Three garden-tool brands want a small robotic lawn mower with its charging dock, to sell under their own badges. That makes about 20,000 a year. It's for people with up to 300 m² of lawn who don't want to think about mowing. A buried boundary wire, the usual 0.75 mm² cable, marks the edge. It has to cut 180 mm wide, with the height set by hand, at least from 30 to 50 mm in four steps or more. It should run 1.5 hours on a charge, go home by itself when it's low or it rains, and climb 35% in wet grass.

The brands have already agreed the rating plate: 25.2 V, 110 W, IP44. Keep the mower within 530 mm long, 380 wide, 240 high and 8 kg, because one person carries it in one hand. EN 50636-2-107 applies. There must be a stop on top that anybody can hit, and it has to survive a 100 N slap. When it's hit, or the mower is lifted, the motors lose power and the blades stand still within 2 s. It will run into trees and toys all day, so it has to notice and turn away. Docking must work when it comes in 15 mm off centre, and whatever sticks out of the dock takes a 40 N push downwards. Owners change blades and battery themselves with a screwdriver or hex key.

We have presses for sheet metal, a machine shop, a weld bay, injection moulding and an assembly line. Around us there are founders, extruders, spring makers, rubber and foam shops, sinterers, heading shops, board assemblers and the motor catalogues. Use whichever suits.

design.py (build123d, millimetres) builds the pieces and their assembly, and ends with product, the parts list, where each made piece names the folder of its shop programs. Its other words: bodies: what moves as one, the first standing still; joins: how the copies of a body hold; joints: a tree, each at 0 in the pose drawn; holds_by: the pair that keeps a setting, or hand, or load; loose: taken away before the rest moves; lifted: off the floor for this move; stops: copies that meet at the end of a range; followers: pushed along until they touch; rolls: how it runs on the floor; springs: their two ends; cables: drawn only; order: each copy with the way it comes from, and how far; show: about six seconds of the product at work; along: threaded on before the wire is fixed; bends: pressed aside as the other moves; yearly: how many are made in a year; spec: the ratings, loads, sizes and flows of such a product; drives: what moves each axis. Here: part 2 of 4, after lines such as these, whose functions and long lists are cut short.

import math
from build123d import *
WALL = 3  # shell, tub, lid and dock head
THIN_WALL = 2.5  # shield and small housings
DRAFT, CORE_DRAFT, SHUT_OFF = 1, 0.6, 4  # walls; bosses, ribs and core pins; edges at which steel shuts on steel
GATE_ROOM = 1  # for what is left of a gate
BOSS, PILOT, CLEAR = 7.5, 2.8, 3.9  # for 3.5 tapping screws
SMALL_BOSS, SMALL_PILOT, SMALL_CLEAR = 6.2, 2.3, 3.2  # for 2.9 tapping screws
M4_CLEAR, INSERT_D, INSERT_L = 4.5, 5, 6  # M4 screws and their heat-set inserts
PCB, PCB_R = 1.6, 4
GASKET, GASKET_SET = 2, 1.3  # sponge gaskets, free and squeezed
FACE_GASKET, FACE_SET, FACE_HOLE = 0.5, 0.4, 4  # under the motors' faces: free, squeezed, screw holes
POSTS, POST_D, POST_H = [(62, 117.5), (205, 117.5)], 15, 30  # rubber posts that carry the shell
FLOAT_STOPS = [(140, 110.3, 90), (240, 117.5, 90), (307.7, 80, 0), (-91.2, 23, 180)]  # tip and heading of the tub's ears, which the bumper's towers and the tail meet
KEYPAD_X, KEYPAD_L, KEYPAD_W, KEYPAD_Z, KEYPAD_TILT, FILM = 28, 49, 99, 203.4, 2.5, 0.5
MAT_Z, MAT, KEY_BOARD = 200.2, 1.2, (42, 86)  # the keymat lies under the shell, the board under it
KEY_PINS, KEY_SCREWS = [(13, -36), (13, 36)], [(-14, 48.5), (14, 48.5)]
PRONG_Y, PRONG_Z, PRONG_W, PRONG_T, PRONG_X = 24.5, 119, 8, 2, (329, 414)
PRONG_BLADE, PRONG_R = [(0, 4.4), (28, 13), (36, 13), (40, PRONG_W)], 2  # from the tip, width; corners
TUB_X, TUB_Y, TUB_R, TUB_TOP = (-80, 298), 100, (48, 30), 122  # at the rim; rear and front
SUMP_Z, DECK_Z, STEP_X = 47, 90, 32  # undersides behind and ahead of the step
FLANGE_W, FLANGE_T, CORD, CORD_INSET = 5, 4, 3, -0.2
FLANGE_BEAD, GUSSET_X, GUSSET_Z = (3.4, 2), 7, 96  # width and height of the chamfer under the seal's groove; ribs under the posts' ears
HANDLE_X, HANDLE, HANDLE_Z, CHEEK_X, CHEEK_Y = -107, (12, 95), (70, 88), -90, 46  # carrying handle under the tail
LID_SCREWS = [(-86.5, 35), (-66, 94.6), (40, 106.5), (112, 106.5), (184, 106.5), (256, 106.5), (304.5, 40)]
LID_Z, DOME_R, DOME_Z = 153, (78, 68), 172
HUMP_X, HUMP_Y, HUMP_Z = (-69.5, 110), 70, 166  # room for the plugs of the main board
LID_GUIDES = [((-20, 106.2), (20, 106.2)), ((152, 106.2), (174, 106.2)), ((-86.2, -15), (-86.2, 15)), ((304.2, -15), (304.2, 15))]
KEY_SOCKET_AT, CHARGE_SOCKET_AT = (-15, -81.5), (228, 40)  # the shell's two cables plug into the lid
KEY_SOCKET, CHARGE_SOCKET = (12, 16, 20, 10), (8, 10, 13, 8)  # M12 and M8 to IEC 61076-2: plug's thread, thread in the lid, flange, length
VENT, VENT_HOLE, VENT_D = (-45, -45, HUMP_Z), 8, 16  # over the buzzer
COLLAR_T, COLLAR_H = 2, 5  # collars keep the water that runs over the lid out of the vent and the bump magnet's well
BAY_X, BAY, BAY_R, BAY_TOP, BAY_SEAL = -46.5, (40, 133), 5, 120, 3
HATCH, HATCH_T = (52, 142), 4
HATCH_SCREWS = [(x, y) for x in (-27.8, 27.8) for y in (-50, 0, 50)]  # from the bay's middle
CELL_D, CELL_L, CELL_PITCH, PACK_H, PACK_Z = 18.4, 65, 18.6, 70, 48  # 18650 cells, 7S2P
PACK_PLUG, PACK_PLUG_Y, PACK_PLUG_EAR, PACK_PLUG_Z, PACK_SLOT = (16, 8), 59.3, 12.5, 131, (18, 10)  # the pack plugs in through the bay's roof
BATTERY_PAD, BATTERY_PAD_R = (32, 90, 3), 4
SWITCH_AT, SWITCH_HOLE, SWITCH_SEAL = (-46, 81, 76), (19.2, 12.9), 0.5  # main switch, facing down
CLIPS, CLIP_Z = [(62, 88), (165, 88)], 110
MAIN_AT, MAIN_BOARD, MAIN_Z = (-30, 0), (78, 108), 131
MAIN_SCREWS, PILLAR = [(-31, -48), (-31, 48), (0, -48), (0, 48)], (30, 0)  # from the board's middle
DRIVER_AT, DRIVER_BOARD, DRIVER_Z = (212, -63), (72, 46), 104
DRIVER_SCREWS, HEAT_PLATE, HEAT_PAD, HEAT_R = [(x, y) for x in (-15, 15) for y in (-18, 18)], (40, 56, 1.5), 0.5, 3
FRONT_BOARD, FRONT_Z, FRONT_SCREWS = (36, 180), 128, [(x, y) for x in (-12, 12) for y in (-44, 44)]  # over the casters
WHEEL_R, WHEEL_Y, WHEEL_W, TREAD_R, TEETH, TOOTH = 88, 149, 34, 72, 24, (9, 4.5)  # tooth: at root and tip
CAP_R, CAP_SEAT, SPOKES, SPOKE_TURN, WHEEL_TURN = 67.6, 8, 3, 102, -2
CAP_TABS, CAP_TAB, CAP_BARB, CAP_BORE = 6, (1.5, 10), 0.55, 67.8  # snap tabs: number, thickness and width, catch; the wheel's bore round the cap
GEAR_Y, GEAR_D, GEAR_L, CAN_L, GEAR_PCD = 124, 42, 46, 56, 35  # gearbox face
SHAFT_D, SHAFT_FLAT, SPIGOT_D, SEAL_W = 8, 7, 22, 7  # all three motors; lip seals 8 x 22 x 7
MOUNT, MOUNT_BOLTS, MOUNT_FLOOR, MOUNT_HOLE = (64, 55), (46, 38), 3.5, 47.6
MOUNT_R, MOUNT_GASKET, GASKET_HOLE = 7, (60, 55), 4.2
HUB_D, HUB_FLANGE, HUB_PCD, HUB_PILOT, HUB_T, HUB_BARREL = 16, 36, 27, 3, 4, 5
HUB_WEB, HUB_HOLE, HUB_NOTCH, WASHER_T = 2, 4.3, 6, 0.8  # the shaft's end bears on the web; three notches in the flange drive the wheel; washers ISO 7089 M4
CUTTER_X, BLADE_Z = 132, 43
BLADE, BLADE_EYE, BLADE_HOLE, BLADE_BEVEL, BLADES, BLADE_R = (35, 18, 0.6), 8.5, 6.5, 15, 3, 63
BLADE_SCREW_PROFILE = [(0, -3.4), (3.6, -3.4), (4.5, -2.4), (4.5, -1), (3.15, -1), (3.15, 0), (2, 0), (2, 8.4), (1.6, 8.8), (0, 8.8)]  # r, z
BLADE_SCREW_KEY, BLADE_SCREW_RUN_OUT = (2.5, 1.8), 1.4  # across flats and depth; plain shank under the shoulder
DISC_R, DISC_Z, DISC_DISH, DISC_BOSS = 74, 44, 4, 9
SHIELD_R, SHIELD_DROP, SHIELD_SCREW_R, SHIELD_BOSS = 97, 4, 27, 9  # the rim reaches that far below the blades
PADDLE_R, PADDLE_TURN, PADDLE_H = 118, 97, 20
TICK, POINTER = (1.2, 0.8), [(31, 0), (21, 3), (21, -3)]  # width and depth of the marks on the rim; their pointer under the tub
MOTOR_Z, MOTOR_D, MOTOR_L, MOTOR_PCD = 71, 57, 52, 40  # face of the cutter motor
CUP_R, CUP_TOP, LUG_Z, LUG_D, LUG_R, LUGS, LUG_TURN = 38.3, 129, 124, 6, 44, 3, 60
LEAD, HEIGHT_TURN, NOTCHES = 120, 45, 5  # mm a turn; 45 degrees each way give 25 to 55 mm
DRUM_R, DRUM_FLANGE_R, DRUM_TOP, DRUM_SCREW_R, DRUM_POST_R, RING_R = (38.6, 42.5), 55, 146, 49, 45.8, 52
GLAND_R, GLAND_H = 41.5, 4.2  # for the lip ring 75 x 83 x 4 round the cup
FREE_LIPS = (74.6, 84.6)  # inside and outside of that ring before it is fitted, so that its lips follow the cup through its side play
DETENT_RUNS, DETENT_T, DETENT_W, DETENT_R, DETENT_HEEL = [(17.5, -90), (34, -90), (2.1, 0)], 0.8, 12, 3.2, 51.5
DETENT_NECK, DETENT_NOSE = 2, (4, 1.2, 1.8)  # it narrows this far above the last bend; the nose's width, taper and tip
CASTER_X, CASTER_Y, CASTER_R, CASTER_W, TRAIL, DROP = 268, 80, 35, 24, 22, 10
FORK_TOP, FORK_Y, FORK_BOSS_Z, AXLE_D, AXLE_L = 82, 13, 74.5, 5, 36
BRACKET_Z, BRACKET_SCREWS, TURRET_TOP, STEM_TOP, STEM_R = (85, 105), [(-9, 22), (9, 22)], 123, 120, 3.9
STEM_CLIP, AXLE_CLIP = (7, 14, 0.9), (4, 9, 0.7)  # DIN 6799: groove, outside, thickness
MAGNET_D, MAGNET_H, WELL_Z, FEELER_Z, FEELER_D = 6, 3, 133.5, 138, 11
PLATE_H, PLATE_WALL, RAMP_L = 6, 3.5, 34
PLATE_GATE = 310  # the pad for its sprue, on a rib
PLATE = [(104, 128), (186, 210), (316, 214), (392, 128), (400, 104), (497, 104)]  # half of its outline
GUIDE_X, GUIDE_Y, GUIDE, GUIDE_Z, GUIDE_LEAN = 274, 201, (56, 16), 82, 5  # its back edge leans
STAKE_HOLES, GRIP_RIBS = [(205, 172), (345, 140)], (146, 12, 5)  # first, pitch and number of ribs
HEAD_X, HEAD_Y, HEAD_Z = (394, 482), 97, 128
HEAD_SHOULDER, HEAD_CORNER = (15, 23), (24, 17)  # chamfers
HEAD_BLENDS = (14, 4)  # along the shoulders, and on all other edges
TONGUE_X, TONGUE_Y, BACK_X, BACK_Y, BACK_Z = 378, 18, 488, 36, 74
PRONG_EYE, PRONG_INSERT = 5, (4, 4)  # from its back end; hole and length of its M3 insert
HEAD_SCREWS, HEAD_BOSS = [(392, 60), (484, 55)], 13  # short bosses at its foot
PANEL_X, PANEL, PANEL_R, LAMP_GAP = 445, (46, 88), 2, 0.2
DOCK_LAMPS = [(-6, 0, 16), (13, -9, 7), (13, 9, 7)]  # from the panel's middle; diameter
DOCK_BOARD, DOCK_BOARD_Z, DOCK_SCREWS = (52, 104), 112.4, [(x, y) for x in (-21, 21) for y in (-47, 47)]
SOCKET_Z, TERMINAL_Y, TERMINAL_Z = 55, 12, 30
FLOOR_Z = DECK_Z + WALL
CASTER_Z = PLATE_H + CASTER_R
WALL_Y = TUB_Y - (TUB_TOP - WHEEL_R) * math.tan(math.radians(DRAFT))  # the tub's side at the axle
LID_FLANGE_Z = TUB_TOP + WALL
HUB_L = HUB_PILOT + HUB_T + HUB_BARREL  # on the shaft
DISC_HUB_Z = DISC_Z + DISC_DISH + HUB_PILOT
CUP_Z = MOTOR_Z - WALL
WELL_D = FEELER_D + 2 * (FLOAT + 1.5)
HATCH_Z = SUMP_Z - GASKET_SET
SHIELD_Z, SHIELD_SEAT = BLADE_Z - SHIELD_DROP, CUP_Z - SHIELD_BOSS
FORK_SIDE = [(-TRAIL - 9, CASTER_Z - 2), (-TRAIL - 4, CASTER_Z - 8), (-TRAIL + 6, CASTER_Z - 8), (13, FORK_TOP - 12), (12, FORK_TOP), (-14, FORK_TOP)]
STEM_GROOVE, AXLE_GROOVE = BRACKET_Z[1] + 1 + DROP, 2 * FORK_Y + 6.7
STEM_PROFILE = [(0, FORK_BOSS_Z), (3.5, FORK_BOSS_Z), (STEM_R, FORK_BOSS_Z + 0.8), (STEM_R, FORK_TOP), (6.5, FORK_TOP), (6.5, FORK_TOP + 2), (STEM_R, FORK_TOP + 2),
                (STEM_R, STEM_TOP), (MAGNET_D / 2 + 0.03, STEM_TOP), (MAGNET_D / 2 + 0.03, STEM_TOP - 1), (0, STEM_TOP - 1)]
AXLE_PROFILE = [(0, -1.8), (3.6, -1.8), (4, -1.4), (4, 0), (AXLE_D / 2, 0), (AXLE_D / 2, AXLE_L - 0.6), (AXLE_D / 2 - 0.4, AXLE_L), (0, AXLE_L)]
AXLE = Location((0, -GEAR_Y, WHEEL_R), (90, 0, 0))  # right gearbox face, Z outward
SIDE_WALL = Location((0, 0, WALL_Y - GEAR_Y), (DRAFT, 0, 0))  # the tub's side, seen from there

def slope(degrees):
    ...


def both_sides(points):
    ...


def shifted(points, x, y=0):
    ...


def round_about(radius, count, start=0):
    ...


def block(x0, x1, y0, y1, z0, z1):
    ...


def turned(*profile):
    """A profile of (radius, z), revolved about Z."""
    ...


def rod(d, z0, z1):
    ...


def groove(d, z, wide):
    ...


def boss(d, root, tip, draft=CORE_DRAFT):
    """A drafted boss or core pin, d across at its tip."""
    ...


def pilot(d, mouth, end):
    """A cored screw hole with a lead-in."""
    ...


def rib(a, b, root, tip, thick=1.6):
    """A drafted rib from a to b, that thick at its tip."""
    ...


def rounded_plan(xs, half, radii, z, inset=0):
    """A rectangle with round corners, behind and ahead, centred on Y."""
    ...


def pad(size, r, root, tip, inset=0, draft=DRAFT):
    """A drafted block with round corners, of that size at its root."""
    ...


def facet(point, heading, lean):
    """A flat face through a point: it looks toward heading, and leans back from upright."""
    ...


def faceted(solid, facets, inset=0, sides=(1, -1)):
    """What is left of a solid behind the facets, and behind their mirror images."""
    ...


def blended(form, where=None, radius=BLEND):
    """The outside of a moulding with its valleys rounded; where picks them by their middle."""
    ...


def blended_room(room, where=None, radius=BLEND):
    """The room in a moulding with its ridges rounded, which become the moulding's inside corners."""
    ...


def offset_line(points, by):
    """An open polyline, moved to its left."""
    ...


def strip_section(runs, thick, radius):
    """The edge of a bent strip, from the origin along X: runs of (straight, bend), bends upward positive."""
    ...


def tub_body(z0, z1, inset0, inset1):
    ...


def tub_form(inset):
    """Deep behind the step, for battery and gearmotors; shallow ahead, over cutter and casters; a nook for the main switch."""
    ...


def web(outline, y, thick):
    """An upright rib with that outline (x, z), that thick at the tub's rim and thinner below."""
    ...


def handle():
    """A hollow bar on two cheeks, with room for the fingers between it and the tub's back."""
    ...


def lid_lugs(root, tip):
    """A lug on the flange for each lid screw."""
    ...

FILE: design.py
def make_tub():
    flange_z = TUB_TOP - FLANGE_T
    with BuildPart() as tub:
        body = blended(tub_form(0)).fuse(tub_body(flange_z, TUB_TOP, 0.1 - FLANGE_W, -FLANGE_W), tub_body(flange_z - FLANGE_BEAD[1], flange_z, 0.3, -FLANGE_BEAD[0]), handle())
        add(blended(body, lambda at: HANDLE_X + HANDLE[0] < at.X < TUB_X[0] + WALL and abs(abs(at.Y) - CHEEK_Y) < WALL))  # the roots of the handle's cheeks
        add(lid_lugs(TUB_TOP, flange_z))
        for x, y in both_sides(POSTS):
            with Locations(Location((x, 0), math.copysign(90, y))):
                add(Pos(abs(y) - 4, 0) * pad((POST_D + 11, POST_D + 3), 3, TUB_TOP, flange_z))
                add([web([(TUB_Y - 2, GUSSET_Z), (TUB_Y - 2, TUB_TOP - 1), (abs(y) + 6, TUB_TOP - 1), (abs(y) + 5.8, flange_z - 1)], side * GUSSET_X, 2.4) for side in (-1, 1)])
        with Locations(*[Location((x, side * y), side * heading) for x, y, heading in FLOAT_STOPS for side in (-1, 1)]):
            add(Pos(-10, 0) * pad((20, 14), 1.5, TUB_TOP, flange_z))
        bay = Pos(BAY_X, 0) * pad(BAY, BAY_R, SUMP_Z + 1, BAY_TOP + WALL, -WALL, CORE_DRAFT)  # for the battery, open below
        add(bay)
        add(blended_room(tub_form(WALL).cut(bay), lambda at: at.Z < TUB_TOP), mode=Mode.SUBTRACT)
        seal_floor = TUB_TOP - 0.77 * CORD
        add(tub_body(seal_floor, TUB_TOP, CORD_INSET - 1.85, CORD_INSET - 1.95).cut(tub_body(seal_floor, TUB_TOP, CORD_INSET + 1.85, CORD_INSET + 1.95)), mode=Mode.SUBTRACT)

        bosses, holes = [], []
        holes += [Pos(BAY_X, 0) * blended_room(pad(BAY, BAY_R, SUMP_Z, BAY_TOP, 0, CORE_DRAFT), lambda at: at.Z > DECK_Z), Pos(BAY_X, PACK_PLUG_Y) * pad(PACK_SLOT, 1, BAY_TOP - 1, BAY_TOP + WALL + 1)]
        bosses += [Pos(BAY_X, 0) * rib((0.8 * x, y), (x, y), SUMP_Z + 1, SUMP_Z + 11, 3) for x, y in HATCH_SCREWS]
        for x, y in shifted(HATCH_SCREWS, BAY_X):
            bosses.append(Pos(x, y) * boss(BOSS, SUMP_Z + 1, SUMP_Z + 12))
            holes.append(Pos(x, y) * pilot(PILOT, SUMP_Z, SUMP_Z + 10))
        for x, y in both_sides(LID_SCREWS):
            bosses.append(Pos(x, y) * boss(BOSS - 0.3, flange_z + 1, TUB_TOP - 13))
            holes.append(Pos(x, y) * pilot(PILOT, TUB_TOP, TUB_TOP - 11))
        holes += [Pos(x, y) * boss(M4_CLEAR, TUB_TOP + 1, flange_z - 1) for x, y in both_sides(POSTS)]
        for side in (Rot(0, 0, 0), Rot(0, 0, 180)):  # each gearmotor has two bolts above it and two screws below
            wall = side * AXLE * Pos(0, 0, WALL_Y - GEAR_Y)
            holes += [wall * Pos(x, y) * boss(d, 2, -WALL - 2) for x, y, d in [(0, 0, MOUNT_HOLE), *((*at, M4_CLEAR) for at in mount_holes(1))]]
            for x, y in mount_holes(-1):
                pillar = side * Pos(x, 7.4 - WALL_Y)
                bosses.append(pillar * pad((BOSS + 0.7, 11.6), 1, SUMP_Z + 1, WHEEL_R + y + BOSS / 2, draft=CORE_DRAFT))
                holes += [pillar * pad((4.4, 7), 1, SUMP_Z, WHEEL_R + y - BOSS / 2, draft=CORE_DRAFT), wall * Pos(x, y) * pilot(PILOT, 0, -11)]
        holes.append(Pos(SWITCH_AT) * pad(SWITCH_HOLE, 0.3, WALL + 1, -1, draft=0))
        holes.append(Solid.extrude(Face(Wire.make_polygon([(x, y, SUMP_Z) for x, y in POINTER])), (0, 0, TICK[1])))

        gland_z = FLOOR_Z - GLAND_H  # seat of the height drum
        bosses.append(Pos(CUTTER_X, 0) * boss(2 * (GLAND_R + WALL), DECK_Z + 1, gland_z - WALL, DRAFT))
        bosses.append(Pos(CUTTER_X, 0) * turned((DRUM_FLANGE_R + 0.25, FLOOR_Z - 1), (DRUM_FLANGE_R + 0.4, FLOOR_Z + 2), (DRUM_FLANGE_R + 2, FLOOR_Z + 2), (DRUM_FLANGE_R + 2.2, FLOOR_Z - 1)))
        holes += [Pos(CUTTER_X, 0) * boss(2 * GLAND_R, FLOOR_Z + 1, gland_z), Pos(CUTTER_X, 0) * boss(2 * DRUM_R[0] - 0.2, gland_z - WALL - 1, gland_z + 1)]
        for x, y in shifted(round_about(DRUM_SCREW_R, LUGS, LUG_TURN), CUTTER_X):
            bosses.append(Pos(x, y) * boss(BOSS, DECK_Z + 1, FLOOR_Z - 12.5))
            holes.append(Pos(x, y) * pilot(PILOT, FLOOR_Z, FLOOR_Z - 10.7))
        for x, y in both_sides([(CASTER_X, CASTER_Y)]):  # closed turrets keep the casters outside the sealed room
            bosses.append(Pos(x, y) * blended(boss(21.6, DECK_Z + 1, TURRET_TOP + WALL).fuse(rod(27, DECK_Z + 1, FLOOR_Z))))
            holes.append(Pos(x, y) * blended_room(boss(15.9, DECK_Z, TURRET_TOP), lambda at: at.Z > FLOOR_Z))
        for x, y in both_sides(shifted(BRACKET_SCREWS, CASTER_X, -CASTER_Y)):
            bosses.append(Pos(x, y) * boss(BOSS, DECK_Z + 1, DECK_Z + 12.7))
            holes.append(Pos(x, y) * pilot(PILOT, DECK_Z, DECK_Z + 10.7))

        posts = [(shifted(MAIN_SCREWS, *MAIN_AT), BAY_TOP + WALL, MAIN_Z), (shifted(DRIVER_SCREWS, *DRIVER_AT), FLOOR_Z, DRIVER_Z - HEAT_PAD - HEAT_PLATE[2]), (CLIPS, FLOOR_Z, CLIP_Z),
                 (shifted([(-PACK_PLUG_EAR, 0), (PACK_PLUG_EAR, 0)], BAY_X, PACK_PLUG_Y), BAY_TOP + WALL, PACK_PLUG_Z)]
        for spots, root, top in posts:
            bosses += [Pos(x, y) * boss(SMALL_BOSS, root - 1, top) for x, y in spots]
            holes += [Pos(x, y) * pilot(SMALL_PILOT, top, root - 0.8) for x, y in spots]
        for spots, root, top in ((shifted(FRONT_SCREWS, CASTER_X), DECK_Z, FRONT_Z), (shifted([PILLAR], *MAIN_AT), SUMP_Z, MAIN_Z)):  # tall pillars are cored from below
            bosses += [Pos(x, y) * boss(SMALL_BOSS + 1, root + 1, top, DRAFT) for x, y in spots]
            holes += [Pos(x, y) * hole for x, y in spots for hole in (pilot(SMALL_PILOT, top, top - 9), boss(3.6, root, top - 11, DRAFT + 0.4))]
        for side in (-1, 1):  # ribs stiffen the deck
            bosses += [rib((x, side * 58), (x, side * (TUB_Y - 2)), FLOOR_Z - 1, FLOOR_Z + 7) for x in (CUTTER_X - 34, CUTTER_X + 10)]
            bosses.append(rib((CUTTER_X + 55, side * 16), (TUB_X[1] - 2, side * 16), FLOOR_Z - 1, FLOOR_Z + 7))
        add(bosses)
        add(holes, mode=Mode.SUBTRACT)
    return tub.part


def lid_form(inset):
    form = tub_body(TUB_TOP - inset, LID_Z - inset, inset, inset + 1)
    form = form.fillet(6 - inset, form.edges().group_by(Axis.Z)[-1])
    dome = turned((0, LID_Z - 9), (DOME_R[0] - inset, LID_Z - 9), (DOME_R[0] - inset - 0.3, LID_Z + 3 - inset / 4), (DOME_R[1] - inset / 2, DOME_Z - inset), (0, DOME_Z - inset))
    hump = Solid.make_loft([rounded_plan(HUMP_X, HUMP_Y, (22, 22), z, inset + more) for z, more in ((LID_Z - 9, 0), (HUMP_Z - inset, 1))], ruled=True)
    hump = hump.fillet(5 - inset, hump.edges().group_by(Axis.Z)[-1])
    collars = [] if inset else [Pos(at) * boss(d + 2 * COLLAR_T, -1, COLLAR_H, DRAFT) for at, d in (((CASTER_X, 0, LID_Z), WELL_D), (VENT, VENT_HOLE))]
    well = boss(WELL_D + 2 * inset, LID_Z + COLLAR_H + 1, WELL_Z + WALL - inset, DRAFT)
    return form.fuse(hump, Pos(CUTTER_X, 0) * dome, *collars).cut(Pos(CASTER_X, 0) * well)


def make_lid():
    with BuildPart() as lid:
        add([blended(lid_form(0).fuse(tub_body(TUB_TOP, LID_FLANGE_Z, -FLANGE_W, 0.1 - FLANGE_W))), *lid_lugs(TUB_TOP, LID_FLANGE_Z)])
        guides = LID_GUIDES + [((a[0], -a[1]), (b[0], -b[1])) for a, b in LID_GUIDES[:2]]  # they centre it on the tub's flange
        add([part for a, b in guides for part in (rib(a, b, TUB_TOP, LID_FLANGE_Z, 3), rib(a, b, TUB_TOP, TUB_TOP - 3, 1.7))])
        add(blended_room(lid_form(WALL), lambda at: at.Z > TUB_TOP), mode=Mode.SUBTRACT)
        with Locations(*both_sides(LID_SCREWS)):
            add(rod(CLEAR, TUB_TOP, LID_FLANGE_Z), mode=Mode.SUBTRACT)
        for at, socket in ((KEY_SOCKET_AT, KEY_SOCKET), (CHARGE_SOCKET_AT, CHARGE_SOCKET)):
            add(Pos(*at, LID_Z) * rod(socket[1] + 0.2, -WALL - 1, 1), mode=Mode.SUBTRACT)
        with Locations(VENT):
            add([rod(VENT_HOLE, -WALL - 1, 0), boss(VENT_HOLE, COLLAR_H + 1, 0, DRAFT)], mode=Mode.SUBTRACT)
    return lid.part


def make_battery_hatch():
    with BuildPart() as hatch:
        add(pad(HATCH, 12, 0, -HATCH_T))
        with Locations(*HATCH_SCREWS):
            add(boss(BOSS + 1.5, 0, -HATCH_T, DRAFT))
        add(pad(BAY, BAY_R, 0, PACK_Z - HATCH_Z, 0.4).cut(pad(BAY, BAY_R, 0, PACK_Z - HATCH_Z + 1, 2.2, -DRAFT)))  # pilot lip; the pack stands on it and on the rib
        add(rib((0, 2 - BAY[1] / 2), (0, BAY[1] / 2 - 2), 0, PACK_Z - HATCH_Z))
        with Locations(*HATCH_SCREWS):
            add(boss(BOSS - 0.3, 0, GASKET_SET))  # sets the gasket's squeeze
            add(boss(CLEAR, -HATCH_T, GASKET_SET), mode=Mode.SUBTRACT)
    return hatch.part


def make_hatch_gasket():
    with BuildPart() as gasket:
        with BuildSketch():
            RectangleRounded(BAY[0] + 2 * BAY_SEAL, BAY[1] + 2 * BAY_SEAL, BAY_R + BAY_SEAL)
            RectangleRounded(*BAY, BAY_R, mode=Mode.SUBTRACT)
        extrude(amount=GASKET)
    return gasket.part


def make_battery_pad():
    with BuildPart() as foam:
        with BuildSketch():
            RectangleRounded(*BATTERY_PAD[:2], BATTERY_PAD_R)
        extrude(amount=BATTERY_PAD[2])
    return foam.part


def board(size, screws, hole=SMALL_CLEAR):
    with BuildPart() as bare:
        with BuildSketch():
            RectangleRounded(*size, PCB_R)
            with Locations(*screws):
                Circle(hole / 2, mode=Mode.SUBTRACT)
        extrude(amount=PCB)
    return bare.part


def make_main_board():
    return board(MAIN_BOARD, [*MAIN_SCREWS, PILLAR])


def make_cutter_board():
    return board(DRIVER_BOARD, DRIVER_SCREWS)


def make_front_board():
    return board(FRONT_BOARD, FRONT_SCREWS)


def make_keypad_board():
    return board(KEY_BOARD, KEY_PINS)


def make_dock_board():
    return board(DOCK_BOARD, DOCK_SCREWS)


def make_heat_plate():
    with BuildPart() as plate:
        with BuildSketch():
            RectangleRounded(*HEAT_PLATE[:2], HEAT_R)
            with Locations(*DRIVER_SCREWS):
                Circle(SMALL_CLEAR / 2, mode=Mode.SUBTRACT)
        extrude(amount=HEAT_PLATE[2])
    return plate.part


def make_heat_pad():
    with BuildPart() as sheet:
        with BuildSketch():
            RectangleRounded(HEAT_PLATE[0], DRIVER_BOARD[1], HEAT_R)
            with Locations(*DRIVER_SCREWS):
                Circle(SMALL_CLEAR / 2, mode=Mode.SUBTRACT)
        extrude(amount=HEAT_PAD)
    return sheet.part


# ------------------------------------------------------------------ wheels

def mount_holes(row):
    """The upper (1) or lower (-1) pair."""
    return [(side * MOUNT_BOLTS[0] / 2, row * MOUNT_BOLTS[1] / 2) for side in (-1, 1)]


def make_motor_mount():
    """Z runs outward from the gearbox's face. The flange leans with the tub's side."""
    seat = WALL_Y - GEAR_Y + GASKET_SET
    with BuildPart() as mount:
        with BuildSketch(Plane(SIDE_WALL).offset(GASKET_SET)):
            RectangleRounded(*MOUNT, MOUNT_R)
        extrude(amount=WALL)
        for x in (1 - MOUNT[0] / 2, MOUNT[0] / 2 - 1):  # two bars bear on the tub, and set the gasket's squeeze
            add(SIDE_WALL * rib((x, -MOUNT_BOLTS[1] / 2), (x, MOUNT_BOLTS[1] / 2), GASKET_SET + 1, 0))
        outer, seal = MOUNT_HOLE / 2 - 0.2, MOUNT_FLOOR + SEAL_W
        add(turned((0, seat - 3.6), (outer - 0.6, seat - 3.6), (outer, seat - 2.6), (outer + 0.1, seat + 1), (outer + 0.9, seat + 2), (outer + 0.5, MOUNT_FLOOR),
                   (SPIGOT_D / 2 + 2.7, MOUNT_FLOOR), (SPIGOT_D / 2 + 2.5, seal), (0, seal)))
        add(boss(GEAR_D + 0.4, seat - 4, FACE_SET), mode=Mode.SUBTRACT)
        add(turned((0, 0), (SPIGOT_D / 2 + 0.05, 0), (SPIGOT_D / 2 + 0.05, 2.2), (7, 2.2), (7, MOUNT_FLOOR), (SPIGOT_D / 2, MOUNT_FLOOR),
                   (SPIGOT_D / 2, seal - 0.6), (SPIGOT_D / 2 + 0.4, seal), (0, seal)), mode=Mode.SUBTRACT)  # gearbox spigot, web, lip seal
        with PolarLocations(GEAR_PCD / 2, 4):
            add(boss(M4_CLEAR, MOUNT_FLOOR, -1), mode=Mode.SUBTRACT)
        for row, d in ((1, M4_CLEAR), (-1, CLEAR)):
            with Locations(*mount_holes(row)):
                add(rod(d, seat - 1, seat + WALL + 1), mode=Mode.SUBTRACT)
    return mount.part


def make_mount_gasket():
    with BuildPart() as gasket:
        with BuildSketch():
            RectangleRounded(*MOUNT_GASKET, MOUNT_R)
            Circle(MOUNT_HOLE / 2, mode=Mode.SUBTRACT)
            with Locations(*mount_holes(1), *mount_holes(-1)):
                Circle(GASKET_HOLE / 2, mode=Mode.SUBTRACT)
        extrude(amount=GASKET)
    return gasket.part


def face_gasket(outside, screw_circle):
    """Seals a motor's four screws off from the room behind its face."""
    with BuildPart() as gasket:
        with BuildSketch():
            Circle(outside / 2)
            Circle(SPIGOT_D / 2, mode=Mode.SUBTRACT)
            with PolarLocations(screw_circle / 2, 4):
                Circle(FACE_HOLE / 2, mode=Mode.SUBTRACT)
        extrude(amount=FACE_GASKET)
    return gasket.part


def make_gearbox_gasket():
    return face_gasket(GEAR_D, GEAR_PCD)


def make_motor_gasket():
    return face_gasket(MOTOR_D, MOTOR_PCD)


def d_bore(z0, z1):
    """The bore for a shaft with a flat."""
    return rod(SHAFT_D + 0.04, z0, z1).cut(block(SHAFT_FLAT - SHAFT_D / 2 + 0.02, SHAFT_D, -SHAFT_D, SHAFT_D, z0, z1))


def make_hub():
    """One hub for both wheels and the disc: the pilot stands on z = 0, flange and barrel lie below. The screw clamps its web on the shaft's end."""
    with BuildPart() as hub:
        with BuildSketch():
            Circle(HUB_FLANGE / 2)
            with PolarLocations(HUB_PCD / 2, 3, 60):
                Circle(2, mode=Mode.SUBTRACT)  # M4
            with PolarLocations(HUB_FLANGE / 2, 3):
                Circle(HUB_NOTCH / 2, mode=Mode.SUBTRACT)
        extrude(amount=-HUB_T)
        add(rod(HUB_D, -HUB_T - HUB_BARREL, HUB_PILOT + HUB_WEB))
        add([d_bore(-HUB_T - HUB_BARREL, HUB_PILOT), rod(HUB_HOLE, HUB_PILOT, HUB_PILOT + HUB_WEB)], mode=Mode.SUBTRACT)
    return hub.part


def tooth(way):
    """A block tooth, from the wheel's middle to one side, cored from the middle."""
    def outline(z, less):
        root, tip = TOOTH[0] / 2 - less, TOOTH[1] / 2 - less
        return Wire.make_polygon([(TREAD_R - 1.5, -root, z), (WHEEL_R - 2 * less, -tip, z), (WHEEL_R - 2 * less, tip, z), (TREAD_R - 1.5, root, z)])

    def core(z, less):
        return Wire.make_polygon([(TREAD_R + less, less - 2.2, z), (WHEEL_R - 5 - less, less - 0.9, z), (WHEEL_R - 5 - less, 0.9 - less, z), (TREAD_R + less, 2.2 - less, z)])

    return Solid.make_loft([outline(0, 0), outline(way * WHEEL_W / 2, 0.45)], ruled=True).cut(Solid.make_loft([core(0, 0.05), core(way * (WHEEL_W / 2 - WALL), 0.3)], ruled=True))


def make_wheel():
    """Z runs outward from the middle of the tread. The two rows of teeth are staggered."""
    half, bore = WHEEL_W / 2, CAP_BORE + CAP_BARB + 0.15
    with BuildPart() as wheel:
        add(turned((HUB_D / 2 + 0.05, 0), (CAP_BORE, 0), (bore, CAP_BORE - bore), (bore + 0.4, -half), (TREAD_R - 0.3, -half), (TREAD_R, 0), (TREAD_R - 0.3, half), (bore + 0.1, half),
                   (CAP_R + GATE_ROOM - 0.2, CAP_SEAT - 1), (CAP_BORE, HUB_PILOT), (HUB_D / 2 + 0.05, HUB_PILOT)))  # the cap's tabs centre it and catch on the 45 degree shoulder under the web; the bore clears its gate
        with PolarLocations(0, CAP_TABS, SPOKE_TURN):  # their windows
            add(block(CAP_BORE - 5, CAP_BORE, -CAP_TAB[1] / 2 - 0.6, CAP_TAB[1] / 2 + 0.6, 0, HUB_PILOT) & rod(2 * CAP_BORE, 0, HUB_PILOT), mode=Mode.SUBTRACT)
        with PolarLocations(0, TEETH):
            add(tooth(1))
        with PolarLocations(0, TEETH, 180 / TEETH):
            add(tooth(-1))
        with PolarLocations(0, 12):  # ribs
            add([rib((HUB_FLANGE / 2 + 3, 0), (bore + 1, 0), HUB_PILOT, CAP_SEAT, 1.8), rib((HUB_FLANGE / 2 + 3, 0), (bore + 1, 0), 0, 2 - half, 1.8)])
        add(turned((43.8, 0), (44, 2 - half), (46, 2 - half), (46.2, 0)))
        add(turned((HUB_FLANGE / 2 + 1, 0), (HUB_FLANGE / 2 + 1.2, -12), (HUB_FLANGE / 2 + 3.4, -12), (HUB_FLANGE / 2 + 3.6, 0)))  # shrouds the hub
        with PolarLocations(HUB_FLANGE / 2, 3):
            add(boss(HUB_NOTCH - 0.4, 0, -HUB_T - 2))  # keys in the hub's notches
        with PolarLocations(HUB_PCD / 2, 3, 60):
            Hole(M4_CLEAR / 2)
        with PolarLocations(CAP_R - 4, 3, 15):
            add(boss(7, HUB_PILOT + 1, 0), mode=Mode.SUBTRACT)  # a driver pushes the cap off through these
    return wheel.part


def cap_form(drop):
    """The cap's face, a dish with three raised spokes, that much further in."""
    top = WHEEL_W / 2 + 1.5 - drop
    dish = turned((0, 0), (CAP_R, 0), (CAP_R, top), (CAP_R - 6, top), (CAP_R - 12, top - 3.5), (CAP_R - 26, top - 6), (0, top - 6))
    ridge = lambda r, wide, z: Wire.make_polygon([(r, -wide - 9, top - 7), (r, -wide, z), (r, wide, z), (r, wide + 9, top - 7)])
    spoke = Solid.make_loft([ridge(0, 9, top + 1.5), ridge(CAP_R - 5, 2.5, top - 0.6)], ruled=True)
    middle = turned((0, top - 7), (23, top - 7), (12, top + 2), (0, top + 2))
    return dish.fuse(middle, *[spoke.rotate(Axis.Z, k * 360 / SPOKES) for k in range(SPOKES)])


def tab_sector(profile):
    """A profile of (radius, z), revolved over the width of one of the cap's tabs."""
    return faceted(turned(*profile) & block(0, 2 * CAP_R, -CAP_TAB[1], CAP_TAB[1], -CAP_SEAT, 2 * CAP_SEAT), [facet((0, CAP_TAB[1] / 2, CAP_SEAT), 90, -SHUT_OFF)])


def make_wheel_cap():
    top, inner, crest = WHEEL_W / 2 + 1.5, CAP_R - CAP_TAB[0], CAP_BORE + CAP_BARB
    with BuildPart() as cap:
        add(turned((0, CAP_SEAT), (CAP_R, CAP_SEAT), (CAP_R - 0.15, top - 0.8), (CAP_R - 1, top + 0.2), (CAP_R - 1, top + 5), (0, top + 5)))
        add(rod(2 * CAP_R - 1, CAP_SEAT, top + 6).cut(cap_form(0)), mode=Mode.SUBTRACT)
        add(cap_form(2.2) & boss(2 * CAP_R - 4.6, CAP_SEAT - 1, top + 5, DRAFT), mode=Mode.SUBTRACT)
        with PolarLocations(0, CAP_TABS):  # about 30 N press it on, 65 N push it off
            add(tab_sector([(inner, CAP_SEAT), (CAP_R, CAP_SEAT), (CAP_R + 0.1, CAP_BORE - CAP_R - 0.1), (crest, -CAP_BARB), (crest, -1), (CAP_R - 0.3, -3.2), (inner + 0.15, -3.2)]))
    return cap.part


# ------------------------------------------------------------------ cutter

def ramp(above, top, spare):
    """The room over one lug's helical path, from that far above its axis up to top."""
    reach, sections = HEIGHT_TURN + spare, []
    for k in range(9):
        angle = reach * (k / 4 - 1)
        z = LUG_Z + above + LEAD * angle / 360
        lean = (k / 4 - 1) * (top - z) * slope(DRAFT)
        corners = [(DRUM_R[0] - 2, 0, z), (LUG_R + 1, 0, z), (LUG_R + 1, lean, top), (DRUM_R[0] - 2, lean, top)]
        sections.append(Wire.make_polygon(corners).rotate(Axis.Z, angle))
    return Solid.make_loft(sections)


def make_height_drum():
    """Three helical ramps, with a post between each two that ends the turn and carries the ring."""
    flange = FLOOR_Z + WALL
    lean = (DRUM_TOP - FLOOR_Z) * slope(CORE_DRAFT)
    with BuildPart() as drum:
        add(turned((DRUM_R[0], FLOOR_Z), (DRUM_FLANGE_R, FLOOR_Z), (DRUM_FLANGE_R, flange), (DRUM_R[1], flange), (DRUM_R[1] - lean, DRUM_TOP), (DRUM_R[0] + lean, DRUM_TOP)))
        with PolarLocations(0, LUGS, LUG_TURN):
            add(ramp(-3.5, DRUM_TOP + 2, 4.4), mode=Mode.SUBTRACT)
        with PolarLocations(DRUM_POST_R, LUGS):
            add(boss(BOSS + 0.5, flange, DRUM_TOP))
            add([pilot(PILOT, DRUM_TOP, DRUM_TOP - 11), boss(4, FLOOR_Z, DRUM_TOP - 13)], mode=Mode.SUBTRACT)
        with PolarLocations(DRUM_SCREW_R, LUGS, LUG_TURN):
            add(rod(CLEAR, FLOOR_Z, flange), mode=Mode.SUBTRACT)
        add(block(DRUM_FLANGE_R - GATE_ROOM, DRUM_FLANGE_R, -DRUM_FLANGE_R, DRUM_FLANGE_R, FLOOR_Z, flange), mode=Mode.SUBTRACT)  # a flat keeps the gate off the tub's rim
    return drum.part


def make_drum_ring():
    """Its three teeth close the drum's ramps to helical slots."""
    top, low = DRUM_TOP + WALL, LUG_Z - 16
    lean = (DRUM_TOP - low) * slope(CORE_DRAFT)
    skirt = turned((DRUM_R[0] + 0.3, DRUM_TOP), (DRUM_R[1] - 0.2, DRUM_TOP), (DRUM_R[1] - 0.2 - lean, low), (DRUM_R[0] + 0.3 + lean, low))
    skirt = blended(skirt.fuse(rod(2 * RING_R, DRUM_TOP, top))) & rod(2 * RING_R, low, DRUM_TOP)
    with BuildPart() as ring:
        with BuildSketch(Plane.XY.offset(DRUM_TOP)):
            Circle(RING_R)
            Circle(20, mode=Mode.SUBTRACT)  # the motor's cable
            Rectangle(DRUM_R[0] - 1, DETENT_W + 0.4, align=(Align.MIN, Align.CENTER), mode=Mode.SUBTRACT)  # the detent
            with PolarLocations(DRUM_POST_R, LUGS):
                Circle(CLEAR / 2, mode=Mode.SUBTRACT)
        extrude(amount=WALL)
        with PolarLocations(0, LUGS, LUG_TURN):
            add(skirt & ramp(3.5, DRUM_TOP + 1, 4))
        hoops = [turned((r - 0.9, top), (r - 0.8, top + 4), (r + 0.8, top + 4), (r + 0.9, top)) for r in (23, DRUM_R[0] - 1)]
        add([hoop.cut(faceted(block(0, RING_R, -9, 9, top, top + 5), [facet((0, 7.5, top), 90, -DRAFT)])) for hoop in hoops])
        with PolarLocations(0, 6, 30):
            add(rib((23, 0), (RING_R - 1, 0), top, top + 3.5))
    return ring.part


def make_motor_cup():
    inner, seal = CUP_R - WALL - 0.2, CUP_Z - SEAL_W
    lean = (LUG_Z - CUP_Z) * slope(0.55)
    with BuildPart() as cup:
        body = turned((7, CUP_Z), (SPIGOT_D / 2, CUP_Z), (SPIGOT_D / 2, seal + 0.6), (SPIGOT_D / 2 + 0.4, seal), (SPIGOT_D / 2 + 2.6, seal), (SPIGOT_D / 2 + 2.8, CUP_Z),
                      (CUP_R - lean - 1, CUP_Z), (CUP_R - lean, CUP_Z + 2), (CUP_R, LUG_Z), (CUP_R - 0.1, CUP_TOP), (inner + 0.1, CUP_TOP), (inner - lean, MOTOR_Z - FACE_SET),
                      (SPIGOT_D / 2 + 0.5, MOTOR_Z - FACE_SET), (SPIGOT_D / 2 + 0.05, MOTOR_Z - 0.85), (SPIGOT_D / 2 + 0.05, MOTOR_Z - 1.7), (7, MOTOR_Z - 1.7))
        add(blended(body, lambda at: math.hypot(at.X, at.Y) > SPIGOT_D / 2 + 1))  # but for the seats of seal and spigot
        with PolarLocations(0, LUGS, LUG_TURN):
            add(Location((0, 0, LUG_Z), (0, 90, 0)) * turned((0, CUP_R - 1), (LUG_D / 2, CUP_R - 1), (LUG_D / 2, LUG_R - 1), (LUG_D / 2 - 1, LUG_R), (0, LUG_R)))
        with PolarLocations(inner - 1.7, NOTCHES, -HEIGHT_TURN, 2 * HEIGHT_TURN, endpoint=True):  # a flute for each height
            add(boss(4.6, CUP_TOP + 1, CUP_TOP - 40), mode=Mode.SUBTRACT)
        with PolarLocations(MOTOR_PCD / 2, 4, 45):
            add(rod(M4_CLEAR, CUP_Z, MOTOR_Z), mode=Mode.SUBTRACT)
        with PolarLocations(SHIELD_SCREW_R, 4):  # the shield has screws of its own, in blind bosses
            add(boss(SMALL_BOSS, CUP_Z, SHIELD_SEAT))
            add(pilot(SMALL_PILOT, SHIELD_SEAT, CUP_Z), mode=Mode.SUBTRACT)
    return cup.part


def make_detent_spring():
    """From its heel on the ring, inward along X, down, and out again to a tongue that clicks into the cup's flutes."""
    with BuildPart() as spring:
        with BuildSketch(Plane.XZ):
            add(strip_section(DETENT_RUNS, DETENT_T, DETENT_R))
        extrude(amount=DETENT_W / 2, both=True)
        (arm, _), (leg, _), (foot, _) = DETENT_RUNS
        neck, taper, tip = DETENT_NOSE
        with BuildSketch(Plane.XY.offset(DETENT_NECK - DETENT_R - leg)):
            with Locations((arm - foot, 0)):
                Rectangle(4 * DETENT_R, DETENT_W, align=(Align.MIN, Align.CENTER))
                side = [(0, tip / 2), (taper, neck / 2), (4 * DETENT_R, neck / 2)]
                Polygon(*[(x, -y) for x, y in side], *side[::-1], align=None, mode=Mode.SUBTRACT)
        extrude(amount=-3 * DETENT_R, mode=Mode.SUBTRACT)
        with Locations((DETENT_HEEL - DRUM_POST_R, 0, DETENT_T)):
            Hole(CLEAR / 2, DETENT_T)
    return spring.part


def ticks():
    """A notch in the shield's rim for each height."""
    notch = block(SHIELD_R - THIN_WALL - 1, SHIELD_R + 1, -TICK[0] / 2, TICK[0] / 2, SHIELD_Z, SHIELD_Z + TICK[1])
    return [notch.rotate(Axis.Z, 180 + HEIGHT_TURN * (2 * k / (NOTCHES - 1) - 1)) for k in range(NOTCHES)]


def make_blade_shield():
    """Guards the blades. Two paddles outside its rim set the height, which five ticks on the rim show."""
    ridge = CUP_Z - GATE_ROOM  # the sprue's stub stays clear of the cup
    outside = [(SHIELD_R, SHIELD_Z), (SHIELD_R - 1.5, BLADE_Z + 9), (SHIELD_R - 8, BLADE_Z + 17), (CUP_R + 8, CUP_Z - 4.5), (CUP_R + 1, ridge), (SHIELD_SCREW_R + 5.5, ridge),
               (SHIELD_SCREW_R + 4.5, SHIELD_SEAT), (HUB_D / 2 + 2, SHIELD_SEAT)]
    inside = offset_line(outside, THIN_WALL)
    with BuildPart() as shield:
        add(turned(*outside, *inside[:0:-1], (inside[0][0], SHIELD_Z)))
        paddle = rib((SHIELD_R - 8, 0), (PADDLE_R, 0), SHIELD_Z, SHIELD_Z + PADDLE_H, THIN_WALL)
        paddle = paddle.fillet(6, paddle.edges().group_by(Axis.Z)[-1].sort_by(Axis.X)[-1:])
        with PolarLocations(0, 2, -PADDLE_TURN, 2 * PADDLE_TURN, endpoint=True):
            add(paddle.cut(turned((0, SHIELD_Z - 1), (SHIELD_R - 1, SHIELD_Z - 1), *offset_line(outside, 1)[1:3], (0, BLADE_Z + 17))))
        add(ticks(), mode=Mode.SUBTRACT)
        with PolarLocations(SHIELD_SCREW_R, 4):
            add(rod(SMALL_CLEAR, SHIELD_SEAT - THIN_WALL, SHIELD_SEAT), mode=Mode.SUBTRACT)
    return shield.part


def make_blade_disc():
    dish, top = DISC_Z + DISC_DISH, DISC_Z + DISC_BOSS
    with BuildPart() as disc:
        add(turned((HUB_D / 2 + 0.05, dish), (24, dish), (36, DISC_Z), (DISC_R, DISC_Z), (DISC_R - 0.2, DISC_Z + 8), (DISC_R - 2.4, DISC_Z + 8), (DISC_R - 2.6, DISC_Z + WALL),
                   (36.5, DISC_Z + WALL), (24.5, DISC_HUB_Z), (HUB_D / 2 + 0.05, DISC_HUB_Z)))
        with PolarLocations(0, 2 * BLADES):
            add(rib((27, 0), (DISC_R - 1.5, 0), DISC_Z + WALL - 0.5, DISC_HUB_Z - 1, 1.8).cut(turned((0, DISC_Z), (36, DISC_Z + 1), (24, dish + 1), (0, dish + 1))))
        with PolarLocations(BLADE_R, BLADES):  # the inserts go in from above, so that the screws pull them home
            add(boss(2 * INSERT_D + 0.5, DISC_Z + 1, top))
            add([rod(INSERT_D, top - INSERT_L, top), boss(4.1, top, DISC_Z)], mode=Mode.SUBTRACT)
        with PolarLocations(HUB_PCD / 2, 3, 60):
            add(rod(M4_CLEAR, dish, DISC_HUB_Z), mode=Mode.SUBTRACT)
    return disc.part


def make_blade():
    """A razor blade about its eye, ground on both long edges so that it cuts either way round."""
    length, wide, thick = BLADE
    land = wide / 2 - thick / slope(BLADE_BEVEL)
    with BuildPart() as blade:
        with BuildSketch(Plane.YZ.offset(-BLADE_EYE)):
            Polygon((-wide / 2, 0), (wide / 2, 0), (land, thick), (-land, thick), align=None)
        extrude(amount=length)
        Hole(BLADE_HOLE / 2)
    return blade.part


def make_blade_screw():
    """An M4 shoulder screw; the shoulder bears on z = 0 and leaves the blade free."""
    with BuildPart() as screw:
        add(turned(*BLADE_SCREW_PROFILE))
        with BuildSketch(Plane.XY.offset(BLADE_SCREW_PROFILE[0][1])):
            RegularPolygon(BLADE_SCREW_KEY[0] / 2, 6, major_radius=False)
        extrude(amount=BLADE_SCREW_KEY[1], mode=Mode.SUBTRACT)
    return screw.part


# ------------------------------------------------------------------ casters

def make_caster_bracket():
    low, top = BRACKET_Z
    with BuildPart() as bracket:
        with BuildSketch(Plane.XY.offset(DECK_Z)):
            Circle(14)
            reach = BRACKET_SCREWS[1][1] + 5
            with Locations((0, reach / 2 - 2.5)):
                RectangleRounded(28, reach + 5, 5)
            with Locations(*BRACKET_SCREWS):
                Circle(CLEAR / 2, mode=Mode.SUBTRACT)
        extrude(amount=-WALL)
        add([boss(15.9, DECK_Z, top, CORE_DRAFT), boss(16, DECK_Z, low, DRAFT)])
        add(turned((0, low), (5.4, low), (4.96, low + 0.5), (4.96, low + 6.8), (4.5, low + 6.8), (4.4, (low + top) / 2), (4.5, top - 6.8), (4.96, top - 6.8), (4.96, top - 0.5), (5.4, top), (0, top)),
            mode=Mode.SUBTRACT)  # two bushes 8 x 10: the seats are 0.08 tight, which leaves the stem 0.16 of play
    return bracket.part


def fork_room(outward, top):
    """A wedge between the cheeks, or round them."""
    half = lambda z: FORK_Y + outward - (z - CASTER_Z) * slope(CORE_DRAFT)
    return Solid.extrude(Face(Wire.make_polygon([(-80, side * half(z), z) for side, z in ((-1, 20), (1, 20), (1, top), (-1, top))])), (160, 0, 0))


def make_caster_fork():
    with BuildPart() as fork:
        with BuildSketch(Plane.XZ):
            Polygon(*FORK_SIDE[::-1], align=None)
        extrude(amount=FORK_Y + 5, both=True)
        add(fork_room(3.2, FORK_TOP + 1), mode=Mode.INTERSECT)
        add(fork_room(0, FORK_TOP - 3.5), mode=Mode.SUBTRACT)
        add(boss(14.5, FORK_TOP - 1, FORK_BOSS_Z))
        add(turned((0, FORK_BOSS_Z), (STEM_R - 0.04, FORK_BOSS_Z), (STEM_R - 0.04, FORK_TOP - 0.5), (4.4, FORK_TOP), (0, FORK_TOP)), mode=Mode.SUBTRACT)  # grips the knurled stem
        with BuildSketch(Plane.XZ):
            with Locations((-TRAIL, CASTER_Z)):
                Circle(AXLE_D / 2 + 0.05)
        extrude(amount=FORK_Y + 5, both=True, mode=Mode.SUBTRACT)
    return fork.part


def make_caster_wheel():
    half, hub = CASTER_W / 2, FORK_Y - 0.4
    with BuildPart() as wheel:
        with BuildSketch(Plane.XZ):
            with BuildLine():
                ThreePointArc((CASTER_R - 3, -half), (CASTER_R, 0), (CASTER_R - 3, half))
                side = [(CASTER_R - 5, half), (CASTER_R - 5.2, 1.5), (5.8, 1.5), (5.5, hub), (AXLE_D / 2 + 0.25, hub)]
                Polyline((CASTER_R - 3, half), *side, (AXLE_D / 2 + 0.1, 0), *[(r, -z) for r, z in side[::-1]], (CASTER_R - 3, -half))
            make_face()
        revolve(axis=Axis.Z)
        with PolarLocations(0, 6):
            add([rib((5, 0), (CASTER_R - 4.5, 0), 0, way * (half - 3)) for way in (-1, 1)])
    return wheel.part

def make_caster_stem():
    with BuildPart() as stem:
        add(turned(*STEM_PROFILE))
        add(groove(STEM_CLIP[0], STEM_GROOVE, STEM_CLIP[2] + 0.05), mode=Mode.SUBTRACT)  # DIN 6799 7
    return stem.part


def make_caster_axle():
    with BuildPart() as axle:
        add(turned(*AXLE_PROFILE))
        add(groove(AXLE_CLIP[0], AXLE_GROOVE, AXLE_CLIP[2] + 0.05), mode=Mode.SUBTRACT)  # DIN 6799 4
    return axle.part


# ------------------------------------------------------------------ dock

def plate_form(inset):
    outline = [(x, -y) for x, y in PLATE] + PLATE[::-1]
    plan = Face(Wire.make_polygon([(x, y, -inset) for x, y in outline]))
    plan = plan.fillet_2d(12, plan.vertices())
    rim = plan.outer_wire().offset_2d(-inset) if inset else plan.outer_wire()
    form = faceted(Solid.extrude_taper(Face(rim), (0, 0, PLATE_H), 8), [((PLATE[0][0], 0, 1.5), (1.5 - PLATE_H, 0, RAMP_L))], inset)
    for y in (-GUIDE_Y, GUIDE_Y):
        levels = [(z, (z - 1) * slope(1.2) + 0.85 * inset, (z - 1) * (slope(GUIDE_LEAN) - slope(1.2))) for z in (1 - inset, GUIDE_Z - 0.85 * inset)]
        guide = Solid.make_loft([rounded_plan((lean - GUIDE[0] / 2, GUIDE[0] / 2), GUIDE[1] / 2, (6, 6), z, more) for z, more, lean in levels], ruled=True)
        form = form.fuse(Pos(GUIDE_X, y) * guide.fillet(4 - 0.85 * inset, guide.edges().group_by(Axis.Z)[-1]))
    return form


def make_dock_plate():
    under = PLATE_H - PLATE_WALL
    with BuildPart() as plate:
        add(plate_form(0))
        add(plate_form(PLATE_WALL), mode=Mode.SUBTRACT)
        first, pitch, count = GRIP_RIBS
        add([rib((first + k * pitch, side * 14), (first + k * pitch, side * 60), PLATE_H - 1, PLATE_H + 1, 2) for k in range(count) for side in (-1, 1)])
        add([rib((PLATE[0][0] + RAMP_L, y), (PLATE[-1][0] - 2, y), under + 1, 0, 2) for y in (-CASTER_Y - 10, -30, 30, CASTER_Y + 10)])
        add([rib((x, -y), (x, y), under + 1, 0, 2) for x, y in ((170, 190), (235, 208), (PLATE_GATE, 210), (380, 137))])
        add(Pos(PLATE_GATE, 0) * boss(5.5, under + 1, 0))
        with Locations(*both_sides(HEAD_SCREWS)):
            add([rod(CLEAR, under, PLATE_H), rod(BOSS + 0.5, under, PLATE_H - THIN_WALL)], mode=Mode.SUBTRACT)
        with Locations(*both_sides(STAKE_HOLES)):
            add(boss(17, under + 1, 0))
            add(turned((0, 0), (5.5, 0), (5.6, under), (8, PLATE_H), (0, PLATE_H)), mode=Mode.SUBTRACT)
    return plate.part


def head_form(inset):
    """A box with chamfered shoulders and back corners, a tongue between the prongs and a pad for the cables."""
    (front, back), foot, top = HEAD_X, PLATE_H - inset, HEAD_Z - inset
    side = HEAD_Y - (HEAD_Z - HEAD_SHOULDER[1]) * slope(DRAFT)
    walls = [facet((front, 0, 0), 180, DRAFT), facet((back, 0, 0), 0, DRAFT), facet((0, HEAD_Y, 0), 90, DRAFT),
             facet((back, HEAD_Y - HEAD_CORNER[1], 0), math.degrees(math.atan2(*HEAD_CORNER)), DRAFT),
             facet((0, side - HEAD_SHOULDER[0], HEAD_Z), 90, math.degrees(math.atan2(*HEAD_SHOULDER)))]
    box = faceted(block(front - 5, back + 5, -HEAD_Y - 5, HEAD_Y + 5, foot, top), walls, inset)
    shoulders = box.edges().filter_by(Axis.X).filter_by(lambda edge: edge.center().Z > foot + 1)
    box = box.fillet(HEAD_BLENDS[0] - inset, shoulders)
    others = box.edges().filter_by(Axis.X, reverse=True).filter_by(lambda edge: edge.center().Z > foot + 1)
    box = box.fillet(HEAD_BLENDS[1] - inset, others)
    tongue = Pos(TONGUE_X + 15, 0) * pad((32, 2 * TONGUE_Y + 4), 6, foot, top - 0.5, inset)
    cable_pad = Pos(BACK_X - 10, 0) * pad((20, 2 * BACK_Y), 5, foot, BACK_Z - inset, inset * (1 - slope(DRAFT)))
    return box.fuse(tongue, cable_pad)


def back_wall(y, z):
    """A place on the cable pad, Z pointing out of it."""
    return Location((BACK_X - (z - PLATE_H) * slope(DRAFT), y, z), (0, 90 - DRAFT, 0))


def make_dock_head():
    roof = HEAD_Z - WALL
    with BuildPart() as head:
        add(blended(head_form(0)))
        add(blended_room(head_form(WALL), lambda at: at.Z > PLATE_H), mode=Mode.SUBTRACT)
        with Locations((PANEL_X, 0)):
            add(pad((PANEL[0] + 0.6, PANEL[1] + 0.6), 2, HEAD_Z - FILM, HEAD_Z + 1, draft=-DRAFT), mode=Mode.SUBTRACT)
            add([Pos(x, y) * rod(d + 0.3, roof, HEAD_Z) for x, y, d in DOCK_LAMPS], mode=Mode.SUBTRACT)
        with Locations(*both_sides(HEAD_SCREWS)):
            add(boss(BOSS, PLATE_H, PLATE_H + HEAD_BOSS))
            add(pilot(PILOT, PLATE_H, PLATE_H + HEAD_BOSS - 1.8), mode=Mode.SUBTRACT)
        with Locations(*shifted(DOCK_SCREWS, PANEL_X)):
            add(boss(SMALL_BOSS, roof + 1, DOCK_BOARD_Z + PCB))
            add(pilot(SMALL_PILOT, DOCK_BOARD_Z + PCB, roof + 1.2), mode=Mode.SUBTRACT)
        with Locations(*both_sides([(PRONG_X[1] - PRONG_EYE, PRONG_Y)])):
            add(boss(2 * PRONG_INSERT[0], roof + 1, PRONG_Z + PRONG_T))
            add(rod(PRONG_INSERT[0], PRONG_Z + PRONG_T, roof + 1), mode=Mode.SUBTRACT)
        add([block(HEAD_X[0], HEAD_X[0] + 7, y - PRONG_W / 2 - 0.15, y + PRONG_W / 2 + 0.15, PRONG_Z - 0.1, PRONG_Z + PRONG_T + 0.1) for y in (-PRONG_Y, PRONG_Y)], mode=Mode.SUBTRACT)
        for y, z, d in ((0, SOCKET_Z, 12.3), (-TERMINAL_Y, TERMINAL_Z, 4.3), (TERMINAL_Y, TERMINAL_Z, 4.3)):
            add(back_wall(y, z) * Rot(0, DRAFT, 0) * rod(d, -WALL - 1, 1), mode=Mode.SUBTRACT)
    return head.part


def make_dock_panel():
    with BuildPart() as film:
        with BuildSketch():
            RectangleRounded(*PANEL, PANEL_R)
            for x, y, d in DOCK_LAMPS:
                with Locations((x, y)):
                    Circle(d / 2 + LAMP_GAP, mode=Mode.SUBTRACT)
        extrude(amount=FILM)
    return film.part


def make_dock_lens():
    with BuildPart() as lens:
        with BuildSketch():
            with Locations((1.5, 0)):
                RectangleRounded(36, 32, 3)
        extrude(amount=-1.5)
        for x, y, d in DOCK_LAMPS:
            with Locations((x, y)):
                add(turned((0, 0), (d / 2, 0), (d / 2 - 0.05, WALL), (d / 2 - 1, WALL + 0.7), (0, WALL + 1)))
                add(boss(d - 3.2, -1.5, WALL - 0.8, DRAFT), mode=Mode.SUBTRACT)
    return lens.part


def prong_outline():
    """Its corners, from the tip along one edge and back along the other."""
    edge = [(x, wide / 2) for x, wide in (*PRONG_BLADE, (PRONG_X[1] - PRONG_X[0], PRONG_W))]
    return [(x, -y) for x, y in edge] + edge[::-1]


def make_prong():
    """X runs from the tip of its spear-shaped blade to the eye that screws it into the head."""
    with BuildPart() as prong:
        with BuildSketch() as blank:
            Polygon(*prong_outline(), align=None)
            fillet(blank.vertices(), PRONG_R)
            with Locations((PRONG_X[1] - PRONG_X[0] - PRONG_EYE, 0)):
                Circle(SMALL_CLEAR / 2, mode=Mode.SUBTRACT)
        extrude(amount=PRONG_T)
    return prong.part


# ------------------------------------------------------------------ bought parts

def make_pan_screw(d, length, tapping=False):
    """ISO 7045, or a tapping screw for plastics."""
    head, high = (0.95 * d, 0.83 * d) if tapping else (d, 0.78 * d)
    tip, point = (0.1 * d, 0.8 * d) if tapping else (0.39 * d, 0.12 * d)
    with BuildPart() as screw:
        add(turned((0, -length), (tip, -length), (d / 2, point - length), (d / 2, 0), (head, 0), (head, 0.5 * high), (0.64 * head, high), (0, high)))
        with BuildSketch(Plane.XY.offset(high)):
            Rectangle(d, d / 5)
            Rectangle(d / 5, d)
        extrude(amount=-0.55 * high, mode=Mode.SUBTRACT)
    return screw.part


def make_cap_screw(length):
    with BuildPart() as screw:
        add(turned((0, -length), (1.55, -length), (2, 0.5 - length), (2, 0), (3.5, 0), (3.5, 3.6), (3.15, 4), (0, 4)))
        with BuildSketch(Plane.XY.offset(4)):
            RegularPolygon(1.5, 6, major_radius=False)
        extrude(amount=-2.2, mode=Mode.SUBTRACT)
    return screw.part


def make_nut(d, flats, high, collar=0):
    with BuildPart() as nut:
        with BuildSketch():
            RegularPolygon(flats / 2, 6, major_radius=False)
        extrude(amount=high)
        if collar:
            add(boss(0.8 * flats, high, high + collar, 15))
        Hole(d / 2)
    return nut.part


def make_ring(bore, outside, high):
    """Washers, magnets and the vent."""
    with BuildPart() as ring:
        with BuildSketch():
            Circle(outside / 2)
            if bore:
                Circle(bore / 2, mode=Mode.SUBTRACT)
        extrude(amount=high)
    return ring.part


def make_insert(outside, length):
    with BuildPart() as insert:
        add(rod(outside, -length, 0))
        Hole((outside - 1) / 2)
    return insert.part


def make_e_clip(bore, outside, thick):
    with BuildPart() as clip:
        with BuildSketch():
            Circle(outside / 2)
            Circle(bore / 2, mode=Mode.SUBTRACT)
            Rectangle(outside, 0.85 * bore, align=(Align.MIN, Align.CENTER), mode=Mode.SUBTRACT)
        extrude(amount=thick)
    return clip.part


def make_lip_ring():
    """75 x 83 x 4, its back on z = 0 and its lips below. It is drawn free: cup and tub press its lips in by 0.7 and 0.8."""
    inner, outer = (d / 2 for d in FREE_LIPS)
    with BuildPart() as ring:
        add(turned((38.8, 0), (40.9, 0), (outer, -3.6), (41.1, -4), (40, -1.5), (39.5, -1.5), (38.2, -4), (inner, -3.5)))
    return ring.part


def make_seal_cord():
    path = rounded_plan(TUB_X, TUB_Y, TUB_R, 0, CORD_INSET)
    with BuildPart() as cord:
        with BuildSketch(Plane(path @ 0, z_dir=path % 0)):
            Circle(CORD / 2)
        sweep(path=path)
    return cord.part


def make_lip_seal():
    """8 x 22 x 7, its air side on z = 0. It is drawn as fitted; its rubber coat comes 0.15 to 0.3 over size."""
    with BuildPart() as seal:
        add(turned((10.5, 0), (11, 0.7), (11, 6.3), (10.5, 7), (9.3, 7), (9, 6.6), (9, 2), (6.1, 2), (5.8, 2.9), (6.5, 5.6), (6.1, 6.6), (5.6, 6.6), (4, 5), (5.4, 2), (5.5, 0)))
    return seal.part


def make_bush():
    with BuildPart() as bush:
        add(turned((4.02, -6.5), (4.55, -6.5), (5, -5.7), (5, 0), (7.5, 0), (7.5, 1), (4.3, 1), (4.02, 0.7)))
    return bush.part


def make_panel_socket(mate, thread, flange, length):
    """Fitted from behind: its flange, with a rubber ring in it, lies under z = 0."""
    with BuildPart() as socket:
        add(turned((0, -0.9 * length), (0.4 * thread, -0.9 * length), (0.4 * thread, -2.5), (flange / 2, -2.5), (flange / 2, 0), (thread / 2, 0), (thread / 2, length),
                   (mate / 2, length), (mate / 2, 1), (0, 1)))
    return socket.part


def make_elbow_plug(socket, d, bend, arm):
    """In the place of its socket; the cable leaves along X."""
    mate, _, _, length = socket
    with BuildPart() as plug:
        add(turned((0, 1.5), (mate / 2, 1.5), (mate / 2, length), (d / 2, length), (d / 2, length + bend - 0.45 * d), (0.42 * d, length + bend - 0.45 * d),
                   (0.42 * d, length + bend + 0.3 * d), (0.3 * d, length + bend + 0.42 * d), (0, length + bend + 0.42 * d)))
        add(Location((0, 0, length + bend), (0, 90, 0)) * turned((0, 0), (0.36 * d, 0), (0.36 * d, 0.6 * arm), (0.27 * d, arm), (0, arm)))
    return plug.part


def make_gearmotor():
    """Three planetary stages and a brushed motor; the gearbox's face lies on z = 0."""
    r, end = GEAR_D / 2, -GEAR_L - CAN_L
    with BuildPart() as unit:
        add(turned((4.1, -8), (4.1, 2), (SPIGOT_D / 2, 2), (SPIGOT_D / 2, 0), (r - 0.4, 0), (r, -0.4), (r, -9), (r - 0.4, -9.3), (r, -9.6), (r, 4 - GEAR_L), (r - 0.5, 3.6 - GEAR_L), (r - 0.5, -GEAR_L),
                   (r, -GEAR_L), (r, end + 6), (r - 0.5, end + 6), (r - 0.5, end + 1), (r - 1.5, end), (6.5, end), (6.5, end - 2), (0, end - 2), (0, -8)))
        with PolarLocations(GEAR_PCD / 2, 4):
            add(rod(4, -8, 0), mode=Mode.SUBTRACT)
        with Locations((-14, 0, end - 2.5), (14, 0, end - 2.5)):
            Box(0.5, 3.8, 7)  # terminals
    return unit.part


def make_shaft(end):
    """An output shaft with a flat for the hub and an M4 hole in its end."""
    with BuildPart() as shaft:
        add(turned((0, -8), (SHAFT_D / 2, -8), (SHAFT_D / 2, end - 0.5), (SHAFT_D / 2 - 0.5, end), (2, end), (2, end - 9), (0, end - 9)))
        add(block(SHAFT_FLAT - SHAFT_D / 2, SHAFT_D, -SHAFT_D, SHAFT_D, end - 0.5 - HUB_L, end), mode=Mode.SUBTRACT)
    return shaft.part


def make_cutter_motor():
    """Brushless, with three Hall sensors and two 608 bearings; its face lies on z = 0."""
    r = MOTOR_D / 2
    with BuildPart() as motor:
        add(turned((4.1, -8), (4.1, 1.5), (SPIGOT_D / 2, 1.5), (SPIGOT_D / 2, 0), (r - 1, 0), (r, -1), (r, -10), (r - 0.6, -10), (r - 0.6, 12 - MOTOR_L), (r, 12 - MOTOR_L),
                   (r, 2 - MOTOR_L), (r - 2, -MOTOR_L), (4.5, -MOTOR_L), (3.5, -MOTOR_L - 5), (0, -MOTOR_L - 5), (0, -8)))
        with PolarLocations(MOTOR_PCD / 2, 4, 45):
            add(rod(4, -8, 0), mode=Mode.SUBTRACT)
    return motor.part
